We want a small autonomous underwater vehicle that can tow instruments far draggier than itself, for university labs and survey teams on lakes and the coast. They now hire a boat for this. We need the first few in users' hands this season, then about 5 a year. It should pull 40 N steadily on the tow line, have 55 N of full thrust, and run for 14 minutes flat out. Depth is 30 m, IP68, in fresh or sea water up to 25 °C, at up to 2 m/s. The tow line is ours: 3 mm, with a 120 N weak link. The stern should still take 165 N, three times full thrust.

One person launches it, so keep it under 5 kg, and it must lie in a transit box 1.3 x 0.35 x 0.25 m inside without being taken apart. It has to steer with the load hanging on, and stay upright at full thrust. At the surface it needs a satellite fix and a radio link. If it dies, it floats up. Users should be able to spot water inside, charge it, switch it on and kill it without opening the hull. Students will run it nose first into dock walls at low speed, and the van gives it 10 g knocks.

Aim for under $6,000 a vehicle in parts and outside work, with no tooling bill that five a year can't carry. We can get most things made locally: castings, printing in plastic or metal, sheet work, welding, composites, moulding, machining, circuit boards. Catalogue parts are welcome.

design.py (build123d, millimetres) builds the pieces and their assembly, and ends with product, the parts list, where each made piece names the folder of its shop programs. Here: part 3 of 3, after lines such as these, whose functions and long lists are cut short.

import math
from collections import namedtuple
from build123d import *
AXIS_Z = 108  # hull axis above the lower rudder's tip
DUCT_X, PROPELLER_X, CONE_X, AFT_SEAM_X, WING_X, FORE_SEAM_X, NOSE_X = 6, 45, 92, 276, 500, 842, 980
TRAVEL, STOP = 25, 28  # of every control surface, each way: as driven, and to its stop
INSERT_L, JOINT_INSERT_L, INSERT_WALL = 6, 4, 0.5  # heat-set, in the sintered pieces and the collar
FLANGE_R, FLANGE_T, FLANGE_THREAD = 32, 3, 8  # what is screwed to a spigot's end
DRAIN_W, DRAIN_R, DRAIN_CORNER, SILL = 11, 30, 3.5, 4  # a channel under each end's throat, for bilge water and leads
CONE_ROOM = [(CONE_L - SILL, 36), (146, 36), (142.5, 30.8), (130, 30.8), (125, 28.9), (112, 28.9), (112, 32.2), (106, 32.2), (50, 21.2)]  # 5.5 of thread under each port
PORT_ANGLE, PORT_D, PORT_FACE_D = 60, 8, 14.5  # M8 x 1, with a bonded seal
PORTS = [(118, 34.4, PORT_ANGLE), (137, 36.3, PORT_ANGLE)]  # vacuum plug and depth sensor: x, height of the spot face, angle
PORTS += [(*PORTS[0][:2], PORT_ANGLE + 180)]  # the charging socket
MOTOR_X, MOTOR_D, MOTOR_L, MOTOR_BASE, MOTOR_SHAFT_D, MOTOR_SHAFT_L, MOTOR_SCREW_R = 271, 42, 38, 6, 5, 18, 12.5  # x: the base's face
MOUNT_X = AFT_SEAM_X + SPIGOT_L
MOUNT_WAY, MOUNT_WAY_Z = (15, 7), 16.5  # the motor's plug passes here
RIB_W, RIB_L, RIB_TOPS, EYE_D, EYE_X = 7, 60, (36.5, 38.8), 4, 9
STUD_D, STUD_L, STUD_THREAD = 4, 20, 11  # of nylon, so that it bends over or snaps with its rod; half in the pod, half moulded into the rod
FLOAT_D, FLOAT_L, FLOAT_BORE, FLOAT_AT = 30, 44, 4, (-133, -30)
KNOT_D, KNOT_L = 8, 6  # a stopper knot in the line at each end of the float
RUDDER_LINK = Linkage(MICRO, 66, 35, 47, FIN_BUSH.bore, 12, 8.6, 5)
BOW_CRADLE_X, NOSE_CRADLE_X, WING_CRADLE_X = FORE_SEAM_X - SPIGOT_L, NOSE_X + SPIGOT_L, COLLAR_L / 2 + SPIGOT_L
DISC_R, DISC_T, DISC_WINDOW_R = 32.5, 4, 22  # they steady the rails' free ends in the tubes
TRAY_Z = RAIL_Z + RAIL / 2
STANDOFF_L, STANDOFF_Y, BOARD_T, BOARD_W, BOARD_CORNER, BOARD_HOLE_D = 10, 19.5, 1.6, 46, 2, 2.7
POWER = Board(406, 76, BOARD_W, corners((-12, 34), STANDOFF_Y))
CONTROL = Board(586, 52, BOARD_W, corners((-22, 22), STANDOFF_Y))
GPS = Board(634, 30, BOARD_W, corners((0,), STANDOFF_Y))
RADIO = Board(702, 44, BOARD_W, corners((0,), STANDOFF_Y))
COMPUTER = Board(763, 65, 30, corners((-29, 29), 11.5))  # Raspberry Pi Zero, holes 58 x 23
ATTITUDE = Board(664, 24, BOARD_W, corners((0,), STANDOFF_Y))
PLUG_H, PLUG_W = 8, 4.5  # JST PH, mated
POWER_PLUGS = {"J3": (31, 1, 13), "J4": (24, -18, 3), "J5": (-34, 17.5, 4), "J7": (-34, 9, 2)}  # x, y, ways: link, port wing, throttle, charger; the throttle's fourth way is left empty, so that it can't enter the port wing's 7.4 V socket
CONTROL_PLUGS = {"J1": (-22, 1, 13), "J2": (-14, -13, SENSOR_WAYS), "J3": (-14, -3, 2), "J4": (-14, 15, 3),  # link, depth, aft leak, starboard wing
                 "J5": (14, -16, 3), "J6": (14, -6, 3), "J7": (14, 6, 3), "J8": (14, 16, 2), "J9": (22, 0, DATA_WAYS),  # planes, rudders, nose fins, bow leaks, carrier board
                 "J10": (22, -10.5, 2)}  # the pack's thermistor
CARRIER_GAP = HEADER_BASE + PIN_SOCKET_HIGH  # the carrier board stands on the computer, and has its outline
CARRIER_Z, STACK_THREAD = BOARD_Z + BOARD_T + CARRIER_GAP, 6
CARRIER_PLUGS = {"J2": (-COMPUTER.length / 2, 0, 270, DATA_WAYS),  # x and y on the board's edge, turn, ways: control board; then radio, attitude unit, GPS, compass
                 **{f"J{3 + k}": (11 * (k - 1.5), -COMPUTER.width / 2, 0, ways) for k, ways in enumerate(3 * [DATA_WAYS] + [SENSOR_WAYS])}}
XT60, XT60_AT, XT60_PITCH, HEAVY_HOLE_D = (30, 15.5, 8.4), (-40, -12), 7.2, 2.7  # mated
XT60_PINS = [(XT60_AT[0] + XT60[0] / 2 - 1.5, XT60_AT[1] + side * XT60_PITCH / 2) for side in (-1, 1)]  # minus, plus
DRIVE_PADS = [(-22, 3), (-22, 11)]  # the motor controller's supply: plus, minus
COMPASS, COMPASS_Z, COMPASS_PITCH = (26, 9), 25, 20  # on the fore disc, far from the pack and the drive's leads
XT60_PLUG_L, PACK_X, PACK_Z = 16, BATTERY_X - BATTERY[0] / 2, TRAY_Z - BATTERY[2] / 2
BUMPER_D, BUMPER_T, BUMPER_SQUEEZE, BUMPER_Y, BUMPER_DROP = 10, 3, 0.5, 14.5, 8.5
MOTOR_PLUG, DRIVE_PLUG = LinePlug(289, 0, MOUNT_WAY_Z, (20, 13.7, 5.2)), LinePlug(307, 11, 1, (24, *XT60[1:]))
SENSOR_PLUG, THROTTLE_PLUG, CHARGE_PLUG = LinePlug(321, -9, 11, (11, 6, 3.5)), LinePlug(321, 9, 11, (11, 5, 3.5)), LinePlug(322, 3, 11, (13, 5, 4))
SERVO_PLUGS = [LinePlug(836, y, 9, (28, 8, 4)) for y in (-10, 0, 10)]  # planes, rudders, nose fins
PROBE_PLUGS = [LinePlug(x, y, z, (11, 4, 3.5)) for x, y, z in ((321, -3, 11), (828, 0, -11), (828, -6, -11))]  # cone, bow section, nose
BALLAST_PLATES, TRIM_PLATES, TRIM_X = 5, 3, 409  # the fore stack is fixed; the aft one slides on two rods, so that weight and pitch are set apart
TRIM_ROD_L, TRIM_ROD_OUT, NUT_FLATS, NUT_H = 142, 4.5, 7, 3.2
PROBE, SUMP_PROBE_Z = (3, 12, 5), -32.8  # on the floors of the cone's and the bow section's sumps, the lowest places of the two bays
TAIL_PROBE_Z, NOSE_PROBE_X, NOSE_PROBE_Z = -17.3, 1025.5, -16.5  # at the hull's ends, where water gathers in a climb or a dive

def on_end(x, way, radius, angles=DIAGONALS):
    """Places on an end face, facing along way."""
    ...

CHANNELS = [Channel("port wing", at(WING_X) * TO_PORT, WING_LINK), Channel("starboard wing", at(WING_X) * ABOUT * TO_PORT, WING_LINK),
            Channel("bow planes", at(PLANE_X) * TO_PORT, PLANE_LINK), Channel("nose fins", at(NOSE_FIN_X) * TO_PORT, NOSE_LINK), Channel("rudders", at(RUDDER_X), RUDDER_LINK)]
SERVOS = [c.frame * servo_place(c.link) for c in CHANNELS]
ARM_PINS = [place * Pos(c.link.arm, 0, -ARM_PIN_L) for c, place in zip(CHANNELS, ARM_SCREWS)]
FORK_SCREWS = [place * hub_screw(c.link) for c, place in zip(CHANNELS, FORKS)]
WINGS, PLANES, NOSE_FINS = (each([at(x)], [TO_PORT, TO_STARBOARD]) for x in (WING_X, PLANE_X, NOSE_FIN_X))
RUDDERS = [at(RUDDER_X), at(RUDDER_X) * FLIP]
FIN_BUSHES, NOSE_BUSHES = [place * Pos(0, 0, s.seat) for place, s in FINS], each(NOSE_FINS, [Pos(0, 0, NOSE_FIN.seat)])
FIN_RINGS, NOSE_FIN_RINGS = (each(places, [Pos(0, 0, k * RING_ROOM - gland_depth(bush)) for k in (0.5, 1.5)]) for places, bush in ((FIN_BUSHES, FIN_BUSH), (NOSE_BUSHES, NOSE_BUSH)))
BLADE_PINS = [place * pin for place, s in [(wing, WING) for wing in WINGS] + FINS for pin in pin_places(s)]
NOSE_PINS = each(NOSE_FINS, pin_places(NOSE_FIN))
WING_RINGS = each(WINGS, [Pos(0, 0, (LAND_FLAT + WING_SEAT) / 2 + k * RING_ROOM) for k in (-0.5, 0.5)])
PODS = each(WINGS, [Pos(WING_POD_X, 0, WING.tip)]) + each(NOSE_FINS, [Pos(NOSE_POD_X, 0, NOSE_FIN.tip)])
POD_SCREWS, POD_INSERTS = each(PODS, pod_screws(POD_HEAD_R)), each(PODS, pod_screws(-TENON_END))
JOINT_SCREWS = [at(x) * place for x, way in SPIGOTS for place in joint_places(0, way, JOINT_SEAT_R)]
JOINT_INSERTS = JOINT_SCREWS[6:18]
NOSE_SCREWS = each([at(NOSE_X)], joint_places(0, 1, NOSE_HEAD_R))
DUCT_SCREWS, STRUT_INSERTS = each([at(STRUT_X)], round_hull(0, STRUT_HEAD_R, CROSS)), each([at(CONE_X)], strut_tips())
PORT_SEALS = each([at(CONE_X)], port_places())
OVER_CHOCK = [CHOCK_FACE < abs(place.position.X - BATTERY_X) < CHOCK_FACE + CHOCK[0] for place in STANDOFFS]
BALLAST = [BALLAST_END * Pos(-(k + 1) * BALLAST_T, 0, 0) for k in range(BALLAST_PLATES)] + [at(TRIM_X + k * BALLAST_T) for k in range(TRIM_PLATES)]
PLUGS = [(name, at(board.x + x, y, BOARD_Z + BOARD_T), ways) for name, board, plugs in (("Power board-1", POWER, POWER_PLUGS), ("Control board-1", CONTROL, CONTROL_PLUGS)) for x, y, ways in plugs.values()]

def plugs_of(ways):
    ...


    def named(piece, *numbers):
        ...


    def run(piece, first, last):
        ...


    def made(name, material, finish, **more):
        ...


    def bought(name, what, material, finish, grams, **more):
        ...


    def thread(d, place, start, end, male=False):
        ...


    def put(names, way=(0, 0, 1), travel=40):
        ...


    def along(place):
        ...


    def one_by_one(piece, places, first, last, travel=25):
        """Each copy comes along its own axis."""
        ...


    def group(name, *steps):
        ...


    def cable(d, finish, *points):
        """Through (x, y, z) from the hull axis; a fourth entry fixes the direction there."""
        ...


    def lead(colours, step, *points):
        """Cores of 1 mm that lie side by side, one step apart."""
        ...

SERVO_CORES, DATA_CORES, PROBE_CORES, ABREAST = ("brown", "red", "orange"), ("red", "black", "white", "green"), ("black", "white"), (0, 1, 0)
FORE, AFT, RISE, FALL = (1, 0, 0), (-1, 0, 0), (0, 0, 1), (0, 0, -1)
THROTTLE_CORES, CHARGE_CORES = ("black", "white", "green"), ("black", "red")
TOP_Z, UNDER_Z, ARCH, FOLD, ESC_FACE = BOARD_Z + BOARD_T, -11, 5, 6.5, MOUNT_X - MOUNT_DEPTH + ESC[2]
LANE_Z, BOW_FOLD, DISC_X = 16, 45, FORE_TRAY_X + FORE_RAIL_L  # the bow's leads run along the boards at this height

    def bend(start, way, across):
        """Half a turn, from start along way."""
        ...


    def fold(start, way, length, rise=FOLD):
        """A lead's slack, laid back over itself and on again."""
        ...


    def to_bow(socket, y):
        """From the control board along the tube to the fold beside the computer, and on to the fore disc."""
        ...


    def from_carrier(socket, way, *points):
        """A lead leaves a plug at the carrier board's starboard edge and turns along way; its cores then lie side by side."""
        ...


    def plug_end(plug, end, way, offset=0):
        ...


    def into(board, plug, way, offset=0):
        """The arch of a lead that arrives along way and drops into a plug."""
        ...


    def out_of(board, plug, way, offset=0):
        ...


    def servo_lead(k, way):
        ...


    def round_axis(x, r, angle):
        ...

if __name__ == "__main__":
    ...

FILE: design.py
    def from_port(k, turn):
        """A lead leaves a port's fitting and turns along the cone's wall."""
        x, height, angle = PORTS[k]
        return [(*round_axis(CONE_X + x, height - 7, angle), round_axis(0, -1, angle)), (*round_axis(CONE_X + x, height - 10.5, angle + 8 * turn), round_axis(0, 1, angle + 98 * turn))]

    def out_of_cone(y, z, plug):
        """Through the drain channel, and up before the mount to a plug."""
        x = MOUNT_X + FLANGE_T
        return [(AFT_SEAM_X - SILL, y, z, FORE), (x, y, z, FORE), (x + 6, y - 1, z + 6, RISE), (x + 6, min(plug.y, 1), plug.z - 5.5, RISE), plug_end(plug, AFT, FORE)]

    def coil(x, y, z, d, step):
        """A thick lead's slack, in one upright turn."""
        return bend((x, y, z), FORE, (0, step / 2, d)) + bend((x, y + step / 2, z + d), AFT, (0, step / 2, -d))[1:]

    def swing(link):
        """The servo's turn for a surface's whole travel."""
        return math.degrees(math.asin(link.reach / link.arm * math.sin(math.radians(TRAVEL)))) - TRAVEL

    names = {"case": named("Wing servo", 1, 2) + named("Fin servo", 1, 2, 3), "output": named("Wing servo output", 1, 2) + named("Fin servo output", 1, 2, 3),
             "arm": named("Wing arm", 1, 2) + named("Fin arm", 1, 2) + ["Rudder arm-1"], "fork": named("Wing fork", 1, 2) + ["Fin fork-1", "Nose fork-1", "Rudder fork-1"],
             "screw": run("Fork screw", 1, 3) + ["Fork set screw-1", "Fork screw-4"],
             "shaft": named("Wing shaft", 1, 2) + ["Plane shaft-1", "Nose fin shaft-1", "Rudder shaft-1"]}
    fin_names = named("Bow plane", 1, 2) + named("Nose fin", 1, 2) + named("Rudder", 1, 2)
    pin_names = run("Blade pin", 1, 8) + run("Nose pin", 1, 4) + run("Blade pin", 9, 12)
    plug_names = [f"Plug {ways} way-{plugs_of(ways).index(place) + 1}" for _, place, ways in PLUGS]
    under_standoffs = [f"{'Stop' if over else 'Standoff'} screw-{OVER_CHOCK[:n].count(over)}" for n, over in enumerate(OVER_CHOCK, 1)]
    pod = lambda n: [f"Pod-{n}", f"Pod washer-{n}", f"Pod stud-{n}", f"Pod rod-{n}", *named("Pod screw", 2 * n - 1, 2 * n), *named("Pod insert", 2 * n - 1, 2 * n)]
    blades = list(zip(named("Wing", 1, 2) + fin_names, named("Wing shaft", 1, 2) + [shaft for shaft in names["shaft"][2:] for _ in range(2)]))
    carried = [["Wing-1", *run("Blade pin", 1, 2), *pod(1)], ["Wing-2", *run("Blade pin", 3, 4), *pod(2)], fin_names[:2] + run("Blade pin", 5, 8),
               fin_names[2:4] + run("Nose pin", 1, 4) + pod(3) + pod(4), fin_names[4:] + run("Blade pin", 9, 12)]

    def servo_steps(k):
        up = along(CHANNELS[k].frame)
        return [put([names["case"][k], names["output"][k]], up), put(named("Ear screw", 2 * k + 1, 2 * k + 2), up),
                group(f"arm {k + 1}", put(names["arm"][k]), put(f"Arm pin-{k + 1}", up)), put(f"@arm {k + 1}", up), put(f"Arm screw-{k + 1}", up)]

    def cross_shaft_steps(k, first, rings=("Fin O-ring", FIN_RINGS), bushes=("Fin bush", FIN_BUSHES)):
        """The fork comes in by the nearer opening, and its screw follows it; then the seals close round the shaft."""
        way, dip = along(FORK_SCREWS[k]), [[0, 0, -4]] * (CHANNELS[k].link is RUDDER_LINK)
        return [{"put": [names["fork"][k]], "path": dip + [[100 * v for v in way]]}, put(names["shaft"][k], along(CHANNELS[k].frame), 130), put(names["screw"][k], way, 90),
                *one_by_one(*rings, 2 * first - 1, 2 * first + 2, 50), *one_by_one(*bushes, first, first + 1, 50)]

    def wing_shaft_steps(n, bay):
        out = along(WINGS[n - 1])
        return [{"put": [f"Wing bush-{2 * n - 1}"], "path": [[-12 * v for v in out], [80 * v for v in bay]]}, put(f"Wing fork-{n}", bay, 90), put(f"Wing shaft-{n}", out),
                put(f"Fork screw-{n}", bay, 70), *one_by_one("Wing O-ring", WING_RINGS, 2 * n - 1, 2 * n, 60), put(f"Wing bush-{2 * n}", out, 60)]

    def pod_steps(n, blade):
        return [group(blade, put(blade), *one_by_one("Pod insert", POD_INSERTS, 2 * n - 1, 2 * n), put(f"Pod-{n}", along(PODS[n - 1])), *one_by_one("Pod screw", POD_SCREWS, 2 * n - 1, 2 * n),
                      group(f"rod {n}", put(f"Pod stud-{n}"), put(f"Pod rod-{n}", FORE), put(f"Pod washer-{n}", AFT)), put(f"@rod {n}", FORE)), put(f"@{blade}", along(PODS[n - 1]), 60)]

    def board_steps(board, first, last, *stacked):
        fitted = [name for name, (on, _, _) in zip(plug_names, PLUGS) if on == board] + ["Battery plug-1"] * (board == "Power board-1")
        steps = [put(run("Standoff", first, last)), put(under_standoffs[first - 1:last], FALL)]
        steps += [group(board, put(board), put(fitted)), put(f"@{board}")] if fitted else [put(board)]
        return [*steps, *stacked, put(run("Board screw", first, last))]

    carrier_plug_names = [*run("Data plug", 1, 4), "Compass plug-1"]
    carrier_steps = [put(run("Carrier standoff", 1, 4)), group("carrier", put("Carrier board-1"), put(["Header socket-1", "Header contacts-1"], FALL), put(carrier_plug_names)), put("@carrier")]

    aluminium, stainless, nylon, acetal = "aluminium 6061-T6", "stainless steel 316", "PA12", "acetal (POM)"
    black, pale, steel = "#16181d plastic", "#e6e3dc paint", "stainless steel"
    motor = "brushless outrunner motor 4238, 450 KV, 14.8 V 350 W, 29 A peak, 57 milliohm"
    wing_servo = "hobby servo mini 40 g, digital, metal gears 250:1, 7.4 V 1.8 A, 1.2 N m"
    fin_servo = "hobby servo micro 20 g, digital, metal gears 250:1, 7.4 V 1 A, 0.6 N m"
    bonded_seal = "bonded seal M8, 8.7 x 14 x 1, nitrile, stainless"
    port_thread = [thread(PORT_D, Pos(), 0, -8, male=True)]
    screws = {"Joint screw": "ISO4762 M3x5", "Nose screw": "ISO10642 M3x10", "Duct screw": "ISO10642 M3x10", "Rail screw": "ISO10642 M3x10", "Pod screw": "ISO10642 M2.5x20", "Hub screw": "ISO4762 M2.5x16",
              "Arm screw": "ISO4762 M2x5", "Motor screw": "ISO10642 M3x10", "Controller screw": "ISO7380 M2.5x12", "Flange screw": "ISO7380 M3x8", "Tray screw": "ISO7380 M3x8", "Cradle screw": "ISO7380 M3x12",
              "Ballast screw": "ISO4762 M4x45", "Ballast nut": "ISO10511 M4", "Nose cradle screw": "ISO7380 M2.5x8", "Standoff screw": "ISO7380 M2.5x6", "Board screw": "ISO7380 M2.5x6",
              "Set screw": "ISO4026 M3x4", "Fork set screw": "ISO4026 M3x5", "Keel screw": "ISO7380 M2.5x12", "Ear screw": "TAPPING 2.2x9.5", "Propeller nut": "ISO10511 M4",
              "Fork screw": "ISO4762 M2.5x10", "Stop screw": "ISO7380 M2.5x20", "Trim rod": f"ROD M4x{TRIM_ROD_L}", "Trim nut": "ISO4032 M4",
              "Propeller pin": "ISO2338 2x16", "Bearing inner ring": "BEARING 696", "Bearing outer ring": "BEARING 696"}
    o_rings = {"Hull O-ring": "63.17x2.62", "Nose O-ring": "45.69x2.62", "Wing O-ring": "5.8x1.3", "Fin O-ring": "5.8x1.3", "Nose fin O-ring": "7.8x1.3"}

    product = {
        "name": "Small towing autonomous underwater vehicle",
        "yearly": 5,
        "pieces": {
            **made("Tail cone", aluminium, pale), **made("Bow section", aluminium, pale),
            **made("Aft tube", "PC", "clear"), **made("Fore tube", "PC", "clear"),
            **made("Collar", acetal, black), **made("Nose", acetal, black), **made("End disc", acetal, black),
            **made("Pod", acetal, black), **made("Pod rod", "rubber EPDM", "black rubber"),
            **made("Duct", nylon, black), **made("Strut hub", nylon, black), **made("Propeller", nylon, black),
            **made("Wing", nylon, black), **made("Nose fin", nylon, black), **made("Bow plane", nylon, black), **made("Rudder", nylon, "#f7e814 paint"),
            **made("Wing cradle", nylon, black), **made("Bow cradle", nylon, black), **made("Nose cradle", nylon, black), **made("Battery stop", nylon, black),
            **made("Propeller shaft", stainless, steel), **made("Coupling", aluminium, "aluminium"), **made("Motor mount", aluminium, "aluminium"), **made("Seal support", aluminium, "aluminium"),
            **made("Wing shaft", stainless, steel), **made("Plane shaft", stainless, steel), **made("Nose fin shaft", stainless, steel), **made("Rudder shaft", stainless, steel),
            **made("Wing fork", aluminium, "aluminium"), **made("Fin fork", aluminium, "aluminium"), **made("Nose fork", aluminium, "aluminium"), **made("Rudder fork", aluminium, "aluminium"),
            **made("Aft rail", aluminium, "aluminium"), **made("Fore rail", aluminium, "aluminium"),
            **made("Aft tray", "phenolic laminate", black), **made("Fore tray", "phenolic laminate", black),
            **made("Ballast plate", "stainless steel 304", steel), **made("Battery keel", aluminium, "black anodised aluminium"),
            **made("Power board", "FR4", "#14161c plastic"), **made("Control board", "FR4", "#1a2550 plastic"), **made("Carrier board", "FR4", "#14161c plastic"),
            **{name: {"bought": what, "material": stainless, "finish": steel} for name, what in screws.items()},
            "Pod stud": {"bought": f"ROD M{STUD_D}x{STUD_L}", "material": "PA6", "finish": "white plastic"},
            **{name: {"bought": f"INSERT M{d}x{length}", "material": "brass C360", "finish": "brass"}
               for name, d, length in (("Strut insert", 3, INSERT_L), ("Pod insert", 2.5, INSERT_L), ("Joint insert", 3, JOINT_INSERT_L))},
            **{name: {"bought": f"ORING {size}", "material": "rubber NBR", "finish": "black rubber"} for name, size in o_rings.items()},
            **bought("Motor stator", motor, "electrical steel M270-35A", "copper", 95, threads=[thread(3, p, 0, -MOTOR_BASE) for p in on_end(0, 1, MOTOR_SCREW_R)]),
            **bought("Motor rotor", motor, "mild steel S235", "blackened steel", 70),
            **bought("Wing servo", wing_servo, aluminium, black, 38), **bought("Wing servo output", wing_servo, "steel C45", steel, 2, threads=[thread(2, Pos(), 0, -6)]),
            **bought("Fin servo", fin_servo, aluminium, black, 19), **bought("Fin servo output", fin_servo, "steel C45", steel, 1, threads=[thread(2, Pos(), 0, -6)]),
            **bought("Wing arm", "aluminium servo arm, 25-tooth spline 6, 18 long", aluminium, "red anodised aluminium", 1.3),
            **bought("Fin arm", "aluminium servo arm, 25-tooth spline 5, 13 long", aluminium, "red anodised aluminium", 1),
            **bought("Rudder arm", "aluminium servo arm, 25-tooth spline 5, 35 long", aluminium, "red anodised aluminium", 2.4),
            **bought("Wing bush", "flanged plain bush 6 x 8 x 8, flange 12, plastic", acetal, "dark grey plastic", 0.35),
            **bought("Fin bush", "flanged plain bush 6 x 8 x 5, flange 12, plastic", acetal, "dark grey plastic", 0.25),
            **bought("Nose bush", "flanged plain bush 8 x 10 x 5.5, flange 15, plastic", acetal, "dark grey plastic", 0.36),
            **bought("Nose pin", "slotted spring pin ISO 8752 2 x 12, stainless", "stainless spring steel 301", steel, 0.18, flexible=True),
            **bought("Blade pin", "slotted spring pin ISO 8752 2 x 10, stainless", "stainless spring steel 301", steel, 0.15, flexible=True),
            **bought("Coupling pin", "grooved pin ISO 8742 2 x 10, solid, centre grooves, stainless", stainless, steel, 0.24),  # its grooves lie within the shaft, and are left plain
            **bought("Arm pin", "grooved pin ISO 8745 3 x 8, half-length grooves, stainless", stainless, steel, 0.44),  # its grooves are left plain
            **bought("Propeller washer", "heavy washer DIN 7349 M4, 12 x 1.6, stainless", stainless, steel, 1.25),
            **bought("Pod washer", "large washer ISO7093 M4, 12 x 1, stainless", stainless, steel, 0.78),
            **bought("Circlip", "bore circlip DIN 472 15 x 1, groove 15.7 x 1.1, stainless", "stainless spring steel 301", steel, 0.57, flexible=True),
            **bought("Lip seal", "rotary shaft seal 6 x 16 x 7, pressure type 5 bar, FKM", "rubber FKM", "black rubber", 2.7),
            **bought("Bonded seal ring", bonded_seal, stainless, steel, 0.51), **bought("Bonded seal lip", bonded_seal, "rubber NBR", "black rubber", 0.04),
            **bought("Vacuum plug", "relief and vacuum test plug M8x1, opens at 0.7 bar from inside, stainless, hexagon socket 4", stainless, "#4a4038 paint", 5.1, threads=port_thread),
            **bought("Depth sensor", "pressure sensor M8x1, 0 to 30 bar, I2C, 3.3 V", stainless, steel, 5, threads=port_thread),
            **bought("Charge socket", "bulkhead socket M8x1, 2 way, 4 A, with sealing cap, 10 bar, stainless", stainless, steel, 8, threads=port_thread),
            **bought("Marker float", "net float 30 x 44, hole 4, rigid closed-cell PVC foam, for 100 m, lifts 16 g", "PVC", "#e04a3c plastic", 4),
            **bought("Leak probe", "leak probe, two electrodes under a sponge, self-adhesive", "PVC", "white plastic", 0.3),
            **bought("Battery", "lithium-ion pack 4S 21700, 14.8 V 5 Ah 35 A, 50 milliohm at most, with protection and balancing board, XT60 socket, and a 10k thermistor on a lead of its own", "PVC", "#22304f plastic", 300),
            **bought("Motor controller", "brushless speed controller 30 A, 4S, reversing, on an aluminium base, with telemetry and thermal derating", aluminium, black, 17),
            **bought("Computer", "single-board computer Raspberry Pi Zero 2 W with its header, 5 V 2 W", "FR4", "#17202e plastic", 11),
            **bought("GPS receiver", "GNSS receiver module with 25 mm ceramic patch, UART, 5 V 0.2 W", "FR4", "#e8e6dc plastic", 15),
            **bought("Attitude unit", "inertial attitude module, I2C, 5 V 0.2 W", "FR4", "#5a3028 plastic", 6),
            **bought("Compass", "three-axis compass module, I2C, 3.3 V 0.01 W", "FR4", "#17202e plastic", 1),
            **bought("Radio", "radio modem 900 MHz on its carrier, with chip antenna, UART, 5 V 1 W", "FR4", "#5d92d6 plastic", 13),
            # A socket and its plug are one piece here
            **bought("Battery plug", "XT60PW board socket with its plug, 30 A", "PA6", "#d8a820 plastic", 7),
            **bought("Pack plug", "XT60 plug, 30 A", "PA6", "#d8a820 plastic", 3),
            **bought("Motor plug", "MR30 plug and socket, 3 way, 30 A peak", "PA6", "#d8a820 plastic", 2.5),
            **bought("Drive plug", "XT60 plug and socket, 30 A", "PA6", "#d8a820 plastic", 6),
            **bought("Throttle plug", "in-line plug and socket, 1 mm pitch, 3 way, 1 A", "PA6", "white plastic", 0.25),
            **bought("Charge plug", "in-line plug and socket, 1.5 mm pitch, 2 way, 3 A", "PA6", "white plastic", 0.3),
            **bought("Servo plug", "servo plug and socket, 3 way, 3 A", "PA6", black, 1),
            **bought("Sensor plug", "in-line plug and socket, 1 mm pitch, 4 way, 1 A", "PA6", "white plastic", 0.3),
            **bought("Probe plug", "in-line plug and socket, 1 mm pitch, 2 way, 1 A", "PA6", "white plastic", 0.2),
            **{f"Plug {n} way": {"bought": f"JST PH header with its plug, {n} way, 2 A", "material": "PA6", "finish": "white plastic", "grams": 0.15 * n} for n in (2, 3, 4, 5, 13)},
            **bought("Data plug", "JST GH side-entry header with its latching plug, 4 way, 1 A", "PA6", "white plastic", 0.35),
            **bought("Compass plug", "JST GH side-entry header with its latching plug, 5 way, 1 A", "PA6", "white plastic", 0.4),
            **bought("Header socket", "pin header, female 2x20, 2.54 mm pitch, 8.5 mm high", "pbt, glass-filled", black, 1.511),
            **bought("Header contacts", "pin header, female 2x20, 2.54 mm pitch, 8.5 mm high", "phosphor bronze, gold flash", "gold", 0.19),
            **bought("Gap pad", "thermal gap pad 150 x 56 x 1, very soft, 2 W/m K, self-adhesive on one face", "silicone", "grey rubber", 20),
            "Battery bumper": {"bought": f"FOOT {BUMPER_D}x{BUMPER_T}", "material": "rubber", "finish": "black rubber"},
            **bought("Standoff", "hexagon standoff M2.5 x 10, female-female, 5 across flats, aluminium", aluminium, "black anodised aluminium", 0.45, threads=[thread(2.5, Pos(), 0, STANDOFF_L)]),
            **bought("Carrier standoff", "male-female hexagon standoff M2.5 x 11 + 6, 5 across flats, aluminium", aluminium, "black anodised aluminium", 0.6,
                     threads=[thread(2.5, Pos(), 0, -STACK_THREAD, male=True), thread(2.5, Pos(), CARRIER_GAP, CARRIER_GAP - STACK_THREAD)]),
        },
        "bodies": {
            "hull": ["Collar-1"],
            "propeller": ["Propeller-1", "Propeller washer-1", "Propeller nut-1", "Propeller shaft-1", "Propeller pin-1", "Coupling pin-1", "Coupling-1", "Set screw-1", "Motor rotor-1", *run("Bearing inner ring", 1, 2)],
            **{c.name: [names["shaft"][k], names["fork"][k], names["screw"][k], *carried[k]] for k, c in enumerate(CHANNELS)},
            **{f"{c.name} servo": [names["output"][k], names["arm"][k], f"Arm screw-{k + 1}", f"Arm pin-{k + 1}"] for k, c in enumerate(CHANNELS)},
        },
        "joins": [
            # The propeller's pin is only a push fit, and the hub's slot keeps it in
            *[[name, "Propeller shaft-1", "press"] for name in ["Propeller pin-1", "Coupling pin-1", *run("Bearing inner ring", 1, 2)]],
            ["Lip seal-1", "Tail cone-1", "press"], ["Circlip-1", "Tail cone-1", "snap"],
            # The inserts are knurled, and melted in rather than pressed
            *[[name, "Strut hub-1", "press"] for name in run("Strut insert", 1, 4)], *[[name, "Collar-1", "press"] for name in run("Joint insert", 1, 12)],
            *[[name, blade, "press"] for n, blade in enumerate(named("Wing", 1, 2) + named("Nose fin", 1, 2), 1) for name in named("Pod insert", 2 * n - 1, 2 * n)],
            *[[name, "Collar-1", "press"] for name in run("Wing bush", 1, 4)],  # a blade or a fork stands behind every bush
            *[[name, "Bow section-1", "press"] for name in run("Fin bush", 1, 4)], *[[name, "Nose-1", "press"] for name in run("Nose bush", 1, 2)],
            *[[pin, piece, "press"] for n, pair in enumerate(blades) for pin in pin_names[2 * n:2 * n + 2] for piece in pair],
            *[[f"Pod rod-{n}", f"Pod stud-{n}", "overmould"] for n in range(1, 5)],
            *[[f"Arm pin-{n}", arm, "press"] for n, arm in enumerate(names["arm"], 1)],
            # Only the sockets are soldered; the plugs in them hold by their contacts' grip
            *[[name, board, "solder"] for name, (board, _, _) in zip(plug_names, PLUGS)], ["Battery plug-1", "Power board-1", "solder"],
            *[[name, "Carrier board-1", "solder"] for name in ["Header contacts-1", *carrier_plug_names]],
            ["Gap pad-1", "Battery keel-1", "glue"],
            *[[f"Battery bumper-{n}", f"Battery stop-{(n + 1) // 2}", "glue"] for n in range(1, 5)],
            ["Leak probe-1", "Tail cone-1", "glue"], ["Leak probe-2", "Bow section-1", "glue"], ["Leak probe-3", "Nose cradle-1", "glue"], ["Leak probe-4", "Tail cone-1", "glue"],
        ],
        "joints": [
            {"name": "propeller", "type": "hinge", "on": "hull", "moves": "propeller", "at": [PROPELLER_X, 0, AXIS_Z], "axis": FORE},
            *[{"name": c.name, "type": "hinge", "on": "hull", "moves": c.name, "at": list(c.frame.position), "axis": along(c.frame), "range": [-TRAVEL, TRAVEL]} for c in CHANNELS],
            *[{"name": f"{c.name} servo", "type": "hinge", "on": "hull", "moves": f"{c.name} servo", "at": list(place.position), "axis": along(place), "range": [-swing(c.link), swing(c.link)]}
              for c, place in zip(CHANNELS, SERVOS)],
        ],
        "loops": [{"type": "slot", "between": [c.name, f"{c.name} servo"], "at": list(pin.position), "axis": along(pin), "along": FORE} for c, pin in zip(CHANNELS, ARM_PINS)],
        "drives": [
            {"joint": "propeller", "by": ["Motor stator-1", "Motor rotor-1"], "rated": 0.4, "peak": 0.6, "speed": 4500 * 6, "brake": False},
            *[{"joint": c.name, "by": [names["case"][k], names["output"][k]], "rated": peak / 2.5, "peak": peak, "speed": 300, "brake": False}
              for k, (c, peak) in enumerate(zip(CHANNELS, (1, 1, 0.5, 0.5, 0.5)))],
        ],
        "tools": [{"on": "Duct-1", "at": [DUCT_X + EYE_X, 0, AXIS_Z], "payload_kg": 4}],  # no weight but the tow's pull astern, 40 N
        "carries": [{"on": ["Duct-1"], "newtons": 165, "way": AFT}],  # three times the full thrust
        "balances": True,
        "stands": False,
        # Rails, all from the 14.8 V 5 Ah pack (35 A, own protection), through its lead with an XT60 at each end and the 30 A fuse of the power board:
        #   servos, 7.4 V, two step-down converters behind the same switch: 2 A -> port wing servo (1.8 A stalled) on the power board;
        #     5 A -> three contacts of the link -> control board -> the other four (4.8 A, all stalled)
        #   logic, 5 V 1 A: its own converter ahead of the switch -> link -> control board (3.3 V for its chip, the depth sensor, the four leak probes and the pack's thermistor)
        #     -> carrier board -> computer (0.4 A), radio (0.2 A), GPS, attitude unit, and 3.3 V for the serial bridge and the compass
        #   charging, 2 A, with the hull closed: socket in the cone -> charge plug -> fuse and diode of the power board, which keep the socket's pins dead -> pack
        # Ports, each on a keyed plug of the carrier board: the computer's own UART -> control board; its SPI -> dual UART bridge -> A: radio, B: GPS; its I2C -> attitude unit, compass
        # On the control and carrier boards, data plugs of four ways carry 5 V on contact 1, and those of five ways (depth sensor, compass) 3.3 V.
        # On: a magnet at the aft tube's starboard side starts the logic converter, which then holds itself on; drive and servos wait until the radio arms them.
        # Stop and off: the magnet at the port side opens the solid-state switch and drops that hold, so all rails go dead and stay so when it is taken away.
        # The control board cuts drive and servos on a leak, excess depth or its watchdog, and switches everything off when the pack is low.
        # It reads the pack's thermistor, eases the throttle from 55 C and stops the drive at 60 C, before the pack's own protection would drop the logic rail.
        # Servos sense their own position; the motor controller reports speed, current and the temperature of the plate that it shares with the motor.
        # Every lead that crosses the stern or the bow joint has a plug there, and a fold on the tube's side that lets the plug come out of the tube's mouth:
        # 60 mm at the stern, 110 mm at the bow, whose own leads have 70 mm more, so that both halves of each plug are held in the open.
        # Leads that run together are laced into bundles, and these to standoffs and cradles, clear of the forks; in the cone they are bonded to the wall,
        # clear of the motor's bell; lacing and bonding are left off
        "cables": [
            *[core for k, colour in ((-1, "blue rubber"), (0, "black rubber"), (1, "white rubber")) for core in (
                cable(3, colour, (MOTOR_X, 3.5 * k, MOUNT_WAY_Z, FORE), plug_end(MOTOR_PLUG, AFT, FORE, 3.5 * k)),
                cable(3, colour, *bend(plug_end(MOTOR_PLUG, FORE, FORE, 3.5 * k)[:3], FORE, (0, -5.5, -17.5)), (ESC_FACE, 3.5 * k - 5.5, MOUNT_WAY_Z - 17.5, AFT)))],
            *[core for side, (x, y), colour in zip((-1, 1), DRIVE_PADS, ("red rubber", "black rubber")) for core in (
                cable(3, colour, (ESC_FACE, DRIVE_PLUG.y + side * XT60_PITCH / 2, DRIVE_PLUG.z, FORE), plug_end(DRIVE_PLUG, AFT, FORE, side * XT60_PITCH / 2)),
                cable(3, colour, plug_end(DRIVE_PLUG, FORE, FORE, side * XT60_PITCH / 2), *coil(341, 17 + 3.3 * side, DRIVE_PLUG.z, 19, -3.2), (POWER.x + x - 11, y, 20, FORE), (POWER.x + x, y, TOP_Z, FALL)))],
            *[cable(3, colour, (PACK_X - XT60_PLUG_L / 2, 3 * side, PACK_Z, AFT), (POWER.x + 44, 2 * side, PACK_Z + 2, AFT), (POWER.x + 10, y, UNDER_Z, AFT), *bend((342, y, UNDER_Z), AFT, (0, 0, TOP_Z + XT60[2] / 2 - UNDER_Z)),
                    (POWER.x + XT60_AT[0] - XT60[0] / 2, y, TOP_Z + XT60[2] / 2, FORE)) for side, (_, y), colour in zip((-1, 1), XT60_PINS, ("black rubber", "red rubber"))],
            *lead(THROTTLE_CORES, ABREAST, (ESC_FACE, 10, 7.5, FORE), (300, 10, 8, FORE), plug_end(THROTTLE_PLUG, AFT, FORE)),
            *lead(THROTTLE_CORES, ABREAST, plug_end(THROTTLE_PLUG, FORE, FORE), *fold((358, 7, 11), FORE, 27), (350, 7, 24, FORE), *into(POWER, POWER_PLUGS["J5"], (0.8, 0.6, 0), 1)),
            *lead(CHARGE_CORES, ABREAST, *from_port(2, -1), round_axis(222, 26.5, 205), round_axis(245, 31, 190), *out_of_cone(2, -28.7, CHARGE_PLUG)),
            *lead(CHARGE_CORES, ABREAST, plug_end(CHARGE_PLUG, FORE, FORE), *fold((358, 4, 11), FORE, 27), (350, 4, 24, FORE), *into(POWER, POWER_PLUGS["J7"], FORE)),
            *[cable(1, f"{colour} rubber", (POWER.x + POWER_PLUGS["J3"][0], y + 1, TOP_Z + PLUG_H, RISE), (440.5, y + 1, 20.1, FORE), (447, 0.85 * y, 16.5), (WING_X - 40, y / 2, 13, FORE), (WING_X + 44, y / 2, 13, FORE),
                    *into(CONTROL, CONTROL_PLUGS["J1"], (0.9, 0, 0.3), y))
              for y, colour in zip(range(-12, 13, 2), 3 * ["red"] + 3 * ["black"] + ["red"] + 6 * ["white"])],
            *lead(DATA_CORES, ABREAST, *from_port(1, 1), round_axis(234, 28, 100), round_axis(246, 33, 140), round_axis(259, 31.5, 170), *out_of_cone(-1, -27, SENSOR_PLUG)),
            *lead(DATA_CORES, ABREAST, plug_end(SENSOR_PLUG, FORE, FORE), (345, -2, 11, FORE), *fold((358, -2, 11), FORE, 27), (428, -3, 25, FORE), (WING_X - 50, -3, 18.5, FORE), (WING_X + 50, -3, 18.5, FORE),
                  (CONTROL.x - 25, -8, 24.5), *into(CONTROL, CONTROL_PLUGS["J2"], (0.8, -0.4, -0.4), -1)),
            *lead(PROBE_CORES, ABREAST, (CONE_X + CONE_ROOM[-1][0] + PROBE[0], 0, TAIL_PROBE_Z, FORE), (175, 0, -25.5), (204, -1, -27.5, FORE), (234, -2, -29), (252, -2, -34, FORE),
                  (AFT_SEAM_X - SILL - PROBE[0], -2, SUMP_PROBE_Z, FORE)),  # both of the cone's probes share one pair
            *lead(PROBE_CORES, ABREAST, (AFT_SEAM_X - SILL - 2.8, -2, SUMP_PROBE_Z + PROBE[2] / 2, (0.5, 0, 0.9)), *out_of_cone(-2, -28.7, PROBE_PLUGS[0])),
            *lead(PROBE_CORES, ABREAST, plug_end(PROBE_PLUGS[0], FORE, FORE), (345, 1.5, 11, FORE), *fold((358, 1.5, 11), FORE, 27), (428, 1, 25, FORE), (WING_X - 50, 1, 18.5, FORE), (WING_X + 50, 1, 18.5, FORE),
                  (CONTROL.x - 25, -1, 24.5, FORE), *into(CONTROL, CONTROL_PLUGS["J3"], (0.9, 0, -0.4))),
            *lead(SERVO_CORES, (0.7, 0.7, 0), servo_lead(0, AFT), (446, -15, 1.5, AFT), (437, -15, 2, AFT), (430, -22, 2, (0, -1, 0)), (430, -26.5, 8, RISE), (430, -25, 16, RISE), *into(POWER, POWER_PLUGS["J4"], (0, 0.7, 0))),
            *lead(SERVO_CORES, (0.7, 0.7, 0), servo_lead(1, FORE), (554, 14, 1.5, FORE), (566, 14, 2, FORE), (572, 22, 2, (0, 1, 0)), (572, 26.5, 8, RISE), (572, 26, 15, RISE), *into(CONTROL, CONTROL_PLUGS["J4"], (0, -1, 0))),
            *[core for plug, way in zip(SERVO_PLUGS, ([servo_lead(2, AFT)], [servo_lead(4, AFT)], [servo_lead(3, AFT), (NOSE_CRADLE_X, -11.5, -4, AFT), (975, -9, -8, AFT), (950, -11, -11, AFT), (907, -11, -12, AFT), (886, 6, -15)]))
              for core in lead(SERVO_CORES, ABREAST, *way, *fold((843, plug.y, plug.z - 2 * FOLD), AFT, 27), plug_end(plug, FORE, AFT))],
            *[core for plug, socket, lane, (y, z) in zip(SERVO_PLUGS, ("J5", "J6", "J7"), (-22, -18.5, 17.5), ((-18.5, 4.5), (-16, 2), (16.5, 5)))
              for core in lead(SERVO_CORES, ABREAST, *to_bow(socket, lane), (DISC_X - 2, y, z), plug_end(plug, AFT, FORE))],
            *lead(PROBE_CORES, ABREAST, (FORE_SEAM_X + SILL + 2.3, 0, SUMP_PROBE_Z + PROBE[2] / 2, RISE), (FORE_SEAM_X + SILL - 1, 0, -27, AFT), *bend((BOW_CRADLE_X - 4, 0, -27), AFT, (0, 0, 27 + PROBE_PLUGS[1].z - FOLD)),
                  *bend((860, 0, PROBE_PLUGS[1].z - FOLD), FORE, (0, 0, FOLD)), plug_end(PROBE_PLUGS[1], FORE, AFT)),
            *lead(PROBE_CORES, (0, 0, 1), (NOSE_PROBE_X - PROBE[1] / 2, 1.5, NOSE_PROBE_Z, AFT), (NOSE_CRADLE_X + 4, 1.5, -11.5, AFT), (975, -6, -11.5, AFT), (950, -9, -14.5, AFT), (907, -9, -15.5, AFT),
                  *bend((838, PROBE_PLUGS[2].y, PROBE_PLUGS[2].z - FOLD), AFT, (0, FOLD + 5, 0)), *bend((866, PROBE_PLUGS[2].y + FOLD + 5, PROBE_PLUGS[2].z - FOLD), FORE, (0, -FOLD - 5, FOLD)),
                  plug_end(PROBE_PLUGS[2], FORE, AFT)),
            *[core for plug, lane, z in zip(PROBE_PLUGS[1:], (20.5, 23), (2, 0))  # both bow probes share one input
              for core in lead(PROBE_CORES, ABREAST, *to_bow("J8", lane), (DISC_X - 2, 18.5, z), plug_end(plug, AFT, FORE))],
            *lead(PROBE_CORES, ABREAST, (CONTROL.x + 12, -8, TRAY_Z, RISE), (CONTROL.x + 18, -9, 1, FORE), (CONTROL.x + 24, -10, 1, FORE), (CONTROL.x + 29.5, -10.5, 6.5, RISE),  # the pack's thermistor
                  *bend((CONTROL.x + 29.5, CONTROL_PLUGS["J10"][1], TOP_Z + PLUG_H), RISE, (CONTROL_PLUGS["J10"][0] - 29.5, 0, 0))),
            *lead(DATA_CORES, ABREAST, *out_of(CONTROL, CONTROL_PLUGS["J9"], FORE), (632, 16, 21, FORE), (690, 16, 21, FORE), (COMPUTER.x + CARRIER_PLUGS["J2"][0], 0, CARRIER_Z + BOARD_T + 2, FORE)),
            *[core for board, socket, z in ((RADIO, "J3", 22), (ATTITUDE, "J4", 20.5), (GPS, "J5", 19)) for core in from_carrier(
                socket, AFT, (COMPUTER.x + CARRIER_PLUGS[socket][0] - 13, -20, z, AFT), (board.x + 24, -20, z, AFT), (board.x + 13, -15, z - 3), (board.x + 9, -15, TOP_Z, FALL))],
            *from_carrier("J6", FORE, (DISC_X - 6, -17.5, 17.5), (DISC_X + 1, -9.5, 15.5), *bend((DISC_X + DISC_T + BOARD_T + 1, -4.5, COMPASS_Z - 9), FORE, (0, 0, 8)), (DISC_X + DISC_T + BOARD_T, -4.5, COMPASS_Z - 1, AFT)),
            # The bridle's two legs, a weak link of 120 N, and the tow line through the marker; their eye splices are left off
            *[cable(2, "#e2d67c rubber", (DUCT_X + EYE_X, side * 31, 0, (0, side, 0)), (DUCT_X + EYE_X, side * 35, 0, (0, side, 0)), (DUCT_X + EYE_X - 7, side * 41, 0, AFT), (-30, side * 24, 0), (-82, 0, 0)) for side in (-1, 1)],
            cable(1, "#e2d67c rubber", (-82, 0, 0), (-88, 0, 0)),
            cable(3, "#e2d67c rubber", (-88, 0, 0, AFT), (-120, 3, 0, AFT), (FLOAT_AT[0], FLOAT_AT[1] + FLOAT_L / 2, 0, (0, -1, 0)), (FLOAT_AT[0], FLOAT_AT[1] - FLOAT_L / 2, 0, (0, -1, 0)), (-146, -64, 0, AFT),
                  (-180, -42, 0), (-222, -24, 0), (-395, 32, 0), (-551, 97, 0), (-716, 203, 0), (-787, 211, 0)),
            *[cable(KNOT_D, "#e2d67c rubber", *[(FLOAT_AT[0], FLOAT_AT[1] + side * (FLOAT_L / 2 + out), 0) for out in (1, 1 + KNOT_L)]) for side in (-1, 1)],
        ],
        "order": [  # every blade goes on before its cradle, so that a hand holds it at neutral while the arm's pin finds the fork
            put("Collar-1"), *one_by_one("Joint insert", JOINT_INSERTS, 1, 12), *wing_shaft_steps(1, AFT), *wing_shaft_steps(2, FORE),
            *pod_steps(1, "Wing-1"), *pod_steps(2, "Wing-2"), *one_by_one("Blade pin", BLADE_PINS, 1, 4),
            group("aft frame", put("Wing cradle-1"), put(run("Aft rail", 1, 2), AFT), put(run("Rail screw", 1, 2), FORE, 60), *servo_steps(0)), put("@aft frame", AFT, 70), put(run("Cradle screw", 1, 4), AFT),
            group("fore frame", put("Wing cradle-2"), put(run("Fore rail", 1, 2), FORE), put(run("Rail screw", 3, 4), AFT, 60), *servo_steps(1)), put("@fore frame", FORE, 70), put(run("Cradle screw", 5, 8), FORE),
            group("aft tray", put("Aft tray-1"), *board_steps("Power board-1", 1, 4)),
            put("@aft tray", RISE, 60), put(run("Tray screw", 1, 4)),
            group("fore tray", put("Fore tray-1"), *[step for n, way in ((1, FORE), (2, AFT)) for step in (put(f"Battery stop-{n}", FALL), put(named("Battery bumper", 2 * n - 1, 2 * n), way))],
                  *board_steps("Control board-1", 5, 8), *board_steps("GPS receiver-1", 9, 10), *board_steps("Attitude unit-1", 11, 12),
                  *board_steps("Radio-1", 13, 14), *board_steps("Computer-1", 15, 18, *carrier_steps)),
            put("@fore tray", RISE, 70), put(run("Tray screw", 5, 8)),
            put("Battery-1", FALL), group("keel", put("Battery keel-1"), put("Gap pad-1")), put("@keel", FALL), put(run("Keel screw", 1, 4)),
            {"put": ["Pack plug-1"], "path": [[-XT60_PLUG_L / 2 - 0.5, 0, 0], [0, 0, -40]]},
            group("trim", put("End disc-1"), put(run("Trim rod", 1, 2), AFT, 150), put(run("Trim nut", 1, 2), AFT), put(run("Trim nut", 3, 4), FORE, 150), put(run("Trim nut", 5, 6), FORE, 150),
                  *[put(name, FORE, 150) for name in run("Ballast plate", BALLAST_PLATES + 1, len(BALLAST))], put(run("Trim nut", 7, 8), FORE, 150)),
            put("@trim", AFT, 150), put(run("Rail screw", 5, 6), AFT),
            group("ballast", put("End disc-2"), put(run("Ballast screw", 1, 2), FORE, 90), *[put(name, AFT, 80) for name in run("Ballast plate", 1, BALLAST_PLATES)], put(run("Ballast nut", 1, 2), AFT),
                  put("Compass-1", FORE), put(run("Board screw", 19, 20), FORE)),
            put("@ballast", FORE, 90), put(run("Rail screw", 7, 8), FORE),
            put("Hull O-ring-3", AFT, 170), put("Hull O-ring-4", AFT, 170), put("Hull O-ring-5", FORE, 290), put("Hull O-ring-6", FORE, 290),
            put("Aft tube-1", AFT, 180), put("Fore tube-1", FORE, 300), *one_by_one("Joint screw", JOINT_SCREWS, 7, 18),

            group("stern", put("Tail cone-1"),
                  group("shaft", put("Propeller shaft-1"), put(["Bearing inner ring-1", "Bearing outer ring-1"], AFT, 100), put(["Bearing inner ring-2", "Bearing outer ring-2"], FORE, 100), put("Coupling pin-1")),
                  put("@shaft", AFT, 140), put("Circlip-1", AFT, 90), put("Seal support-1", AFT, 90), put("Lip seal-1", AFT, 90),
                  put("Leak probe-4", FORE, 170), {"put": ["Leak probe-1"], "path": [[-5, 0, 0], [0, 0, 15], [60, 0, 0]]},
                  *[step for n, (fitting, place) in enumerate(zip(("Vacuum plug-1", "Depth sensor-1", "Charge socket-1"), PORT_SEALS), 1)
                    for step in (put([f"Bonded seal ring-{n}", f"Bonded seal lip-{n}"], along(place)), put(fitting, along(place)))],
                  group("motor", put("Motor mount-1"), put(["Motor stator-1", "Motor rotor-1"], AFT), put(run("Motor screw", 1, 4), FORE, 50), put("Motor controller-1", FORE),
                        put(run("Controller screw", 1, 2), FORE, 50), put("Motor plug-1", FORE), put("Coupling-1", AFT), put("Set screw-1")),
                  put("@motor", FORE, 110), put(run("Flange screw", 1, 4), FORE),  # the cone's leads are laid in the drain channel first
                  group("strut hub", put("Strut hub-1"), *one_by_one("Strut insert", STRUT_INSERTS, 1, 4)), put("@strut hub", AFT, 80),
                  put(run("Hub screw", 1, 4), AFT, 60), put("Propeller pin-1"), put("Propeller-1", AFT), put("Propeller washer-1", AFT), put("Propeller nut-1", AFT),
                  put("Duct-1", AFT, 70), *one_by_one("Duct screw", DUCT_SCREWS, 1, 4), put("Hull O-ring-1", FORE), put("Hull O-ring-2", FORE)),
            put(["Drive plug-1", "Throttle plug-1", "Charge plug-1", "Sensor plug-1", "Probe plug-1"], AFT, 60), put("@stern", AFT), *one_by_one("Joint screw", JOINT_SCREWS, 1, 6),
            group("bow", put("Bow section-1"), *cross_shaft_steps(4, 3), *cross_shaft_steps(2, 1), *one_by_one("Bow plane", PLANES, 1, 2, 50), *one_by_one("Rudder", RUDDERS, 1, 2, 50),
                  *one_by_one("Blade pin", BLADE_PINS, 5, 12), {"put": ["Leak probe-2"], "path": [[5, 0, 0], [0, 0, 15], [-60, 0, 0]]},
                  group("bow servos", put("Bow cradle-1"), *servo_steps(2), *servo_steps(4)), put("@bow servos", AFT, 150), put(run("Flange screw", 5, 8), AFT),
                  put("Nose O-ring-1", FORE), put("Nose O-ring-2", FORE),
                  group("nose servo", put("Nose cradle-1"), *servo_steps(3), put("Leak probe-3", (0, 1, 0))), put("@nose servo", FORE), put(run("Nose cradle screw", 1, 4), FORE, 50),
                  group("nose", put("Nose-1"), *cross_shaft_steps(3, 1, ("Nose fin O-ring", NOSE_FIN_RINGS), ("Nose bush", NOSE_BUSHES)),
                        *pod_steps(3, "Nose fin-1"), *pod_steps(4, "Nose fin-2"), *one_by_one("Nose pin", NOSE_PINS, 1, 4)),
                  put("@nose", FORE, 80), *one_by_one("Nose screw", NOSE_SCREWS, 1, 6), put("Hull O-ring-7", AFT), put("Hull O-ring-8", AFT)),
            put([*run("Servo plug", 1, 3), *run("Probe plug", 2, 3)], FORE, 60), put("@bow", FORE), *one_by_one("Joint screw", JOINT_SCREWS, 19, 24),
            put("Marker float-1"),  # it is strung on the line
        ],
        "show": [
            {"move": {"propeller": 720}, "seconds": 1, "steady": True},
            {"move": {"propeller": 1800, "bow planes": TRAVEL, "nose fins": TRAVEL, "port wing": 15, "starboard wing": -15}, "seconds": 1.2},
            {"move": {"propeller": 2880, "bow planes": 0, "nose fins": 0, "rudders": TRAVEL, "port wing": TRAVEL, "starboard wing": TRAVEL}, "seconds": 1.2},
            {"move": {"propeller": 3960, "rudders": -TRAVEL, "port wing": -TRAVEL, "starboard wing": -TRAVEL}, "seconds": 1.2},
            {"move": {"propeller": 5040, "rudders": 0, "bow planes": -TRAVEL, "nose fins": -TRAVEL, "port wing": -15, "starboard wing": 15}, "seconds": 1.2},
            {"move": {"propeller": 5760, "bow planes": 0, "nose fins": 0, "port wing": 0, "starboard wing": 0}, "seconds": 0.8},
        ],
        "spec": {
            "grams": 4100,
            "volts": 14.8, "watts": 270, "ip": 68, "run_hours": 0.24,  # at full thrust, 55 N
        },
    }
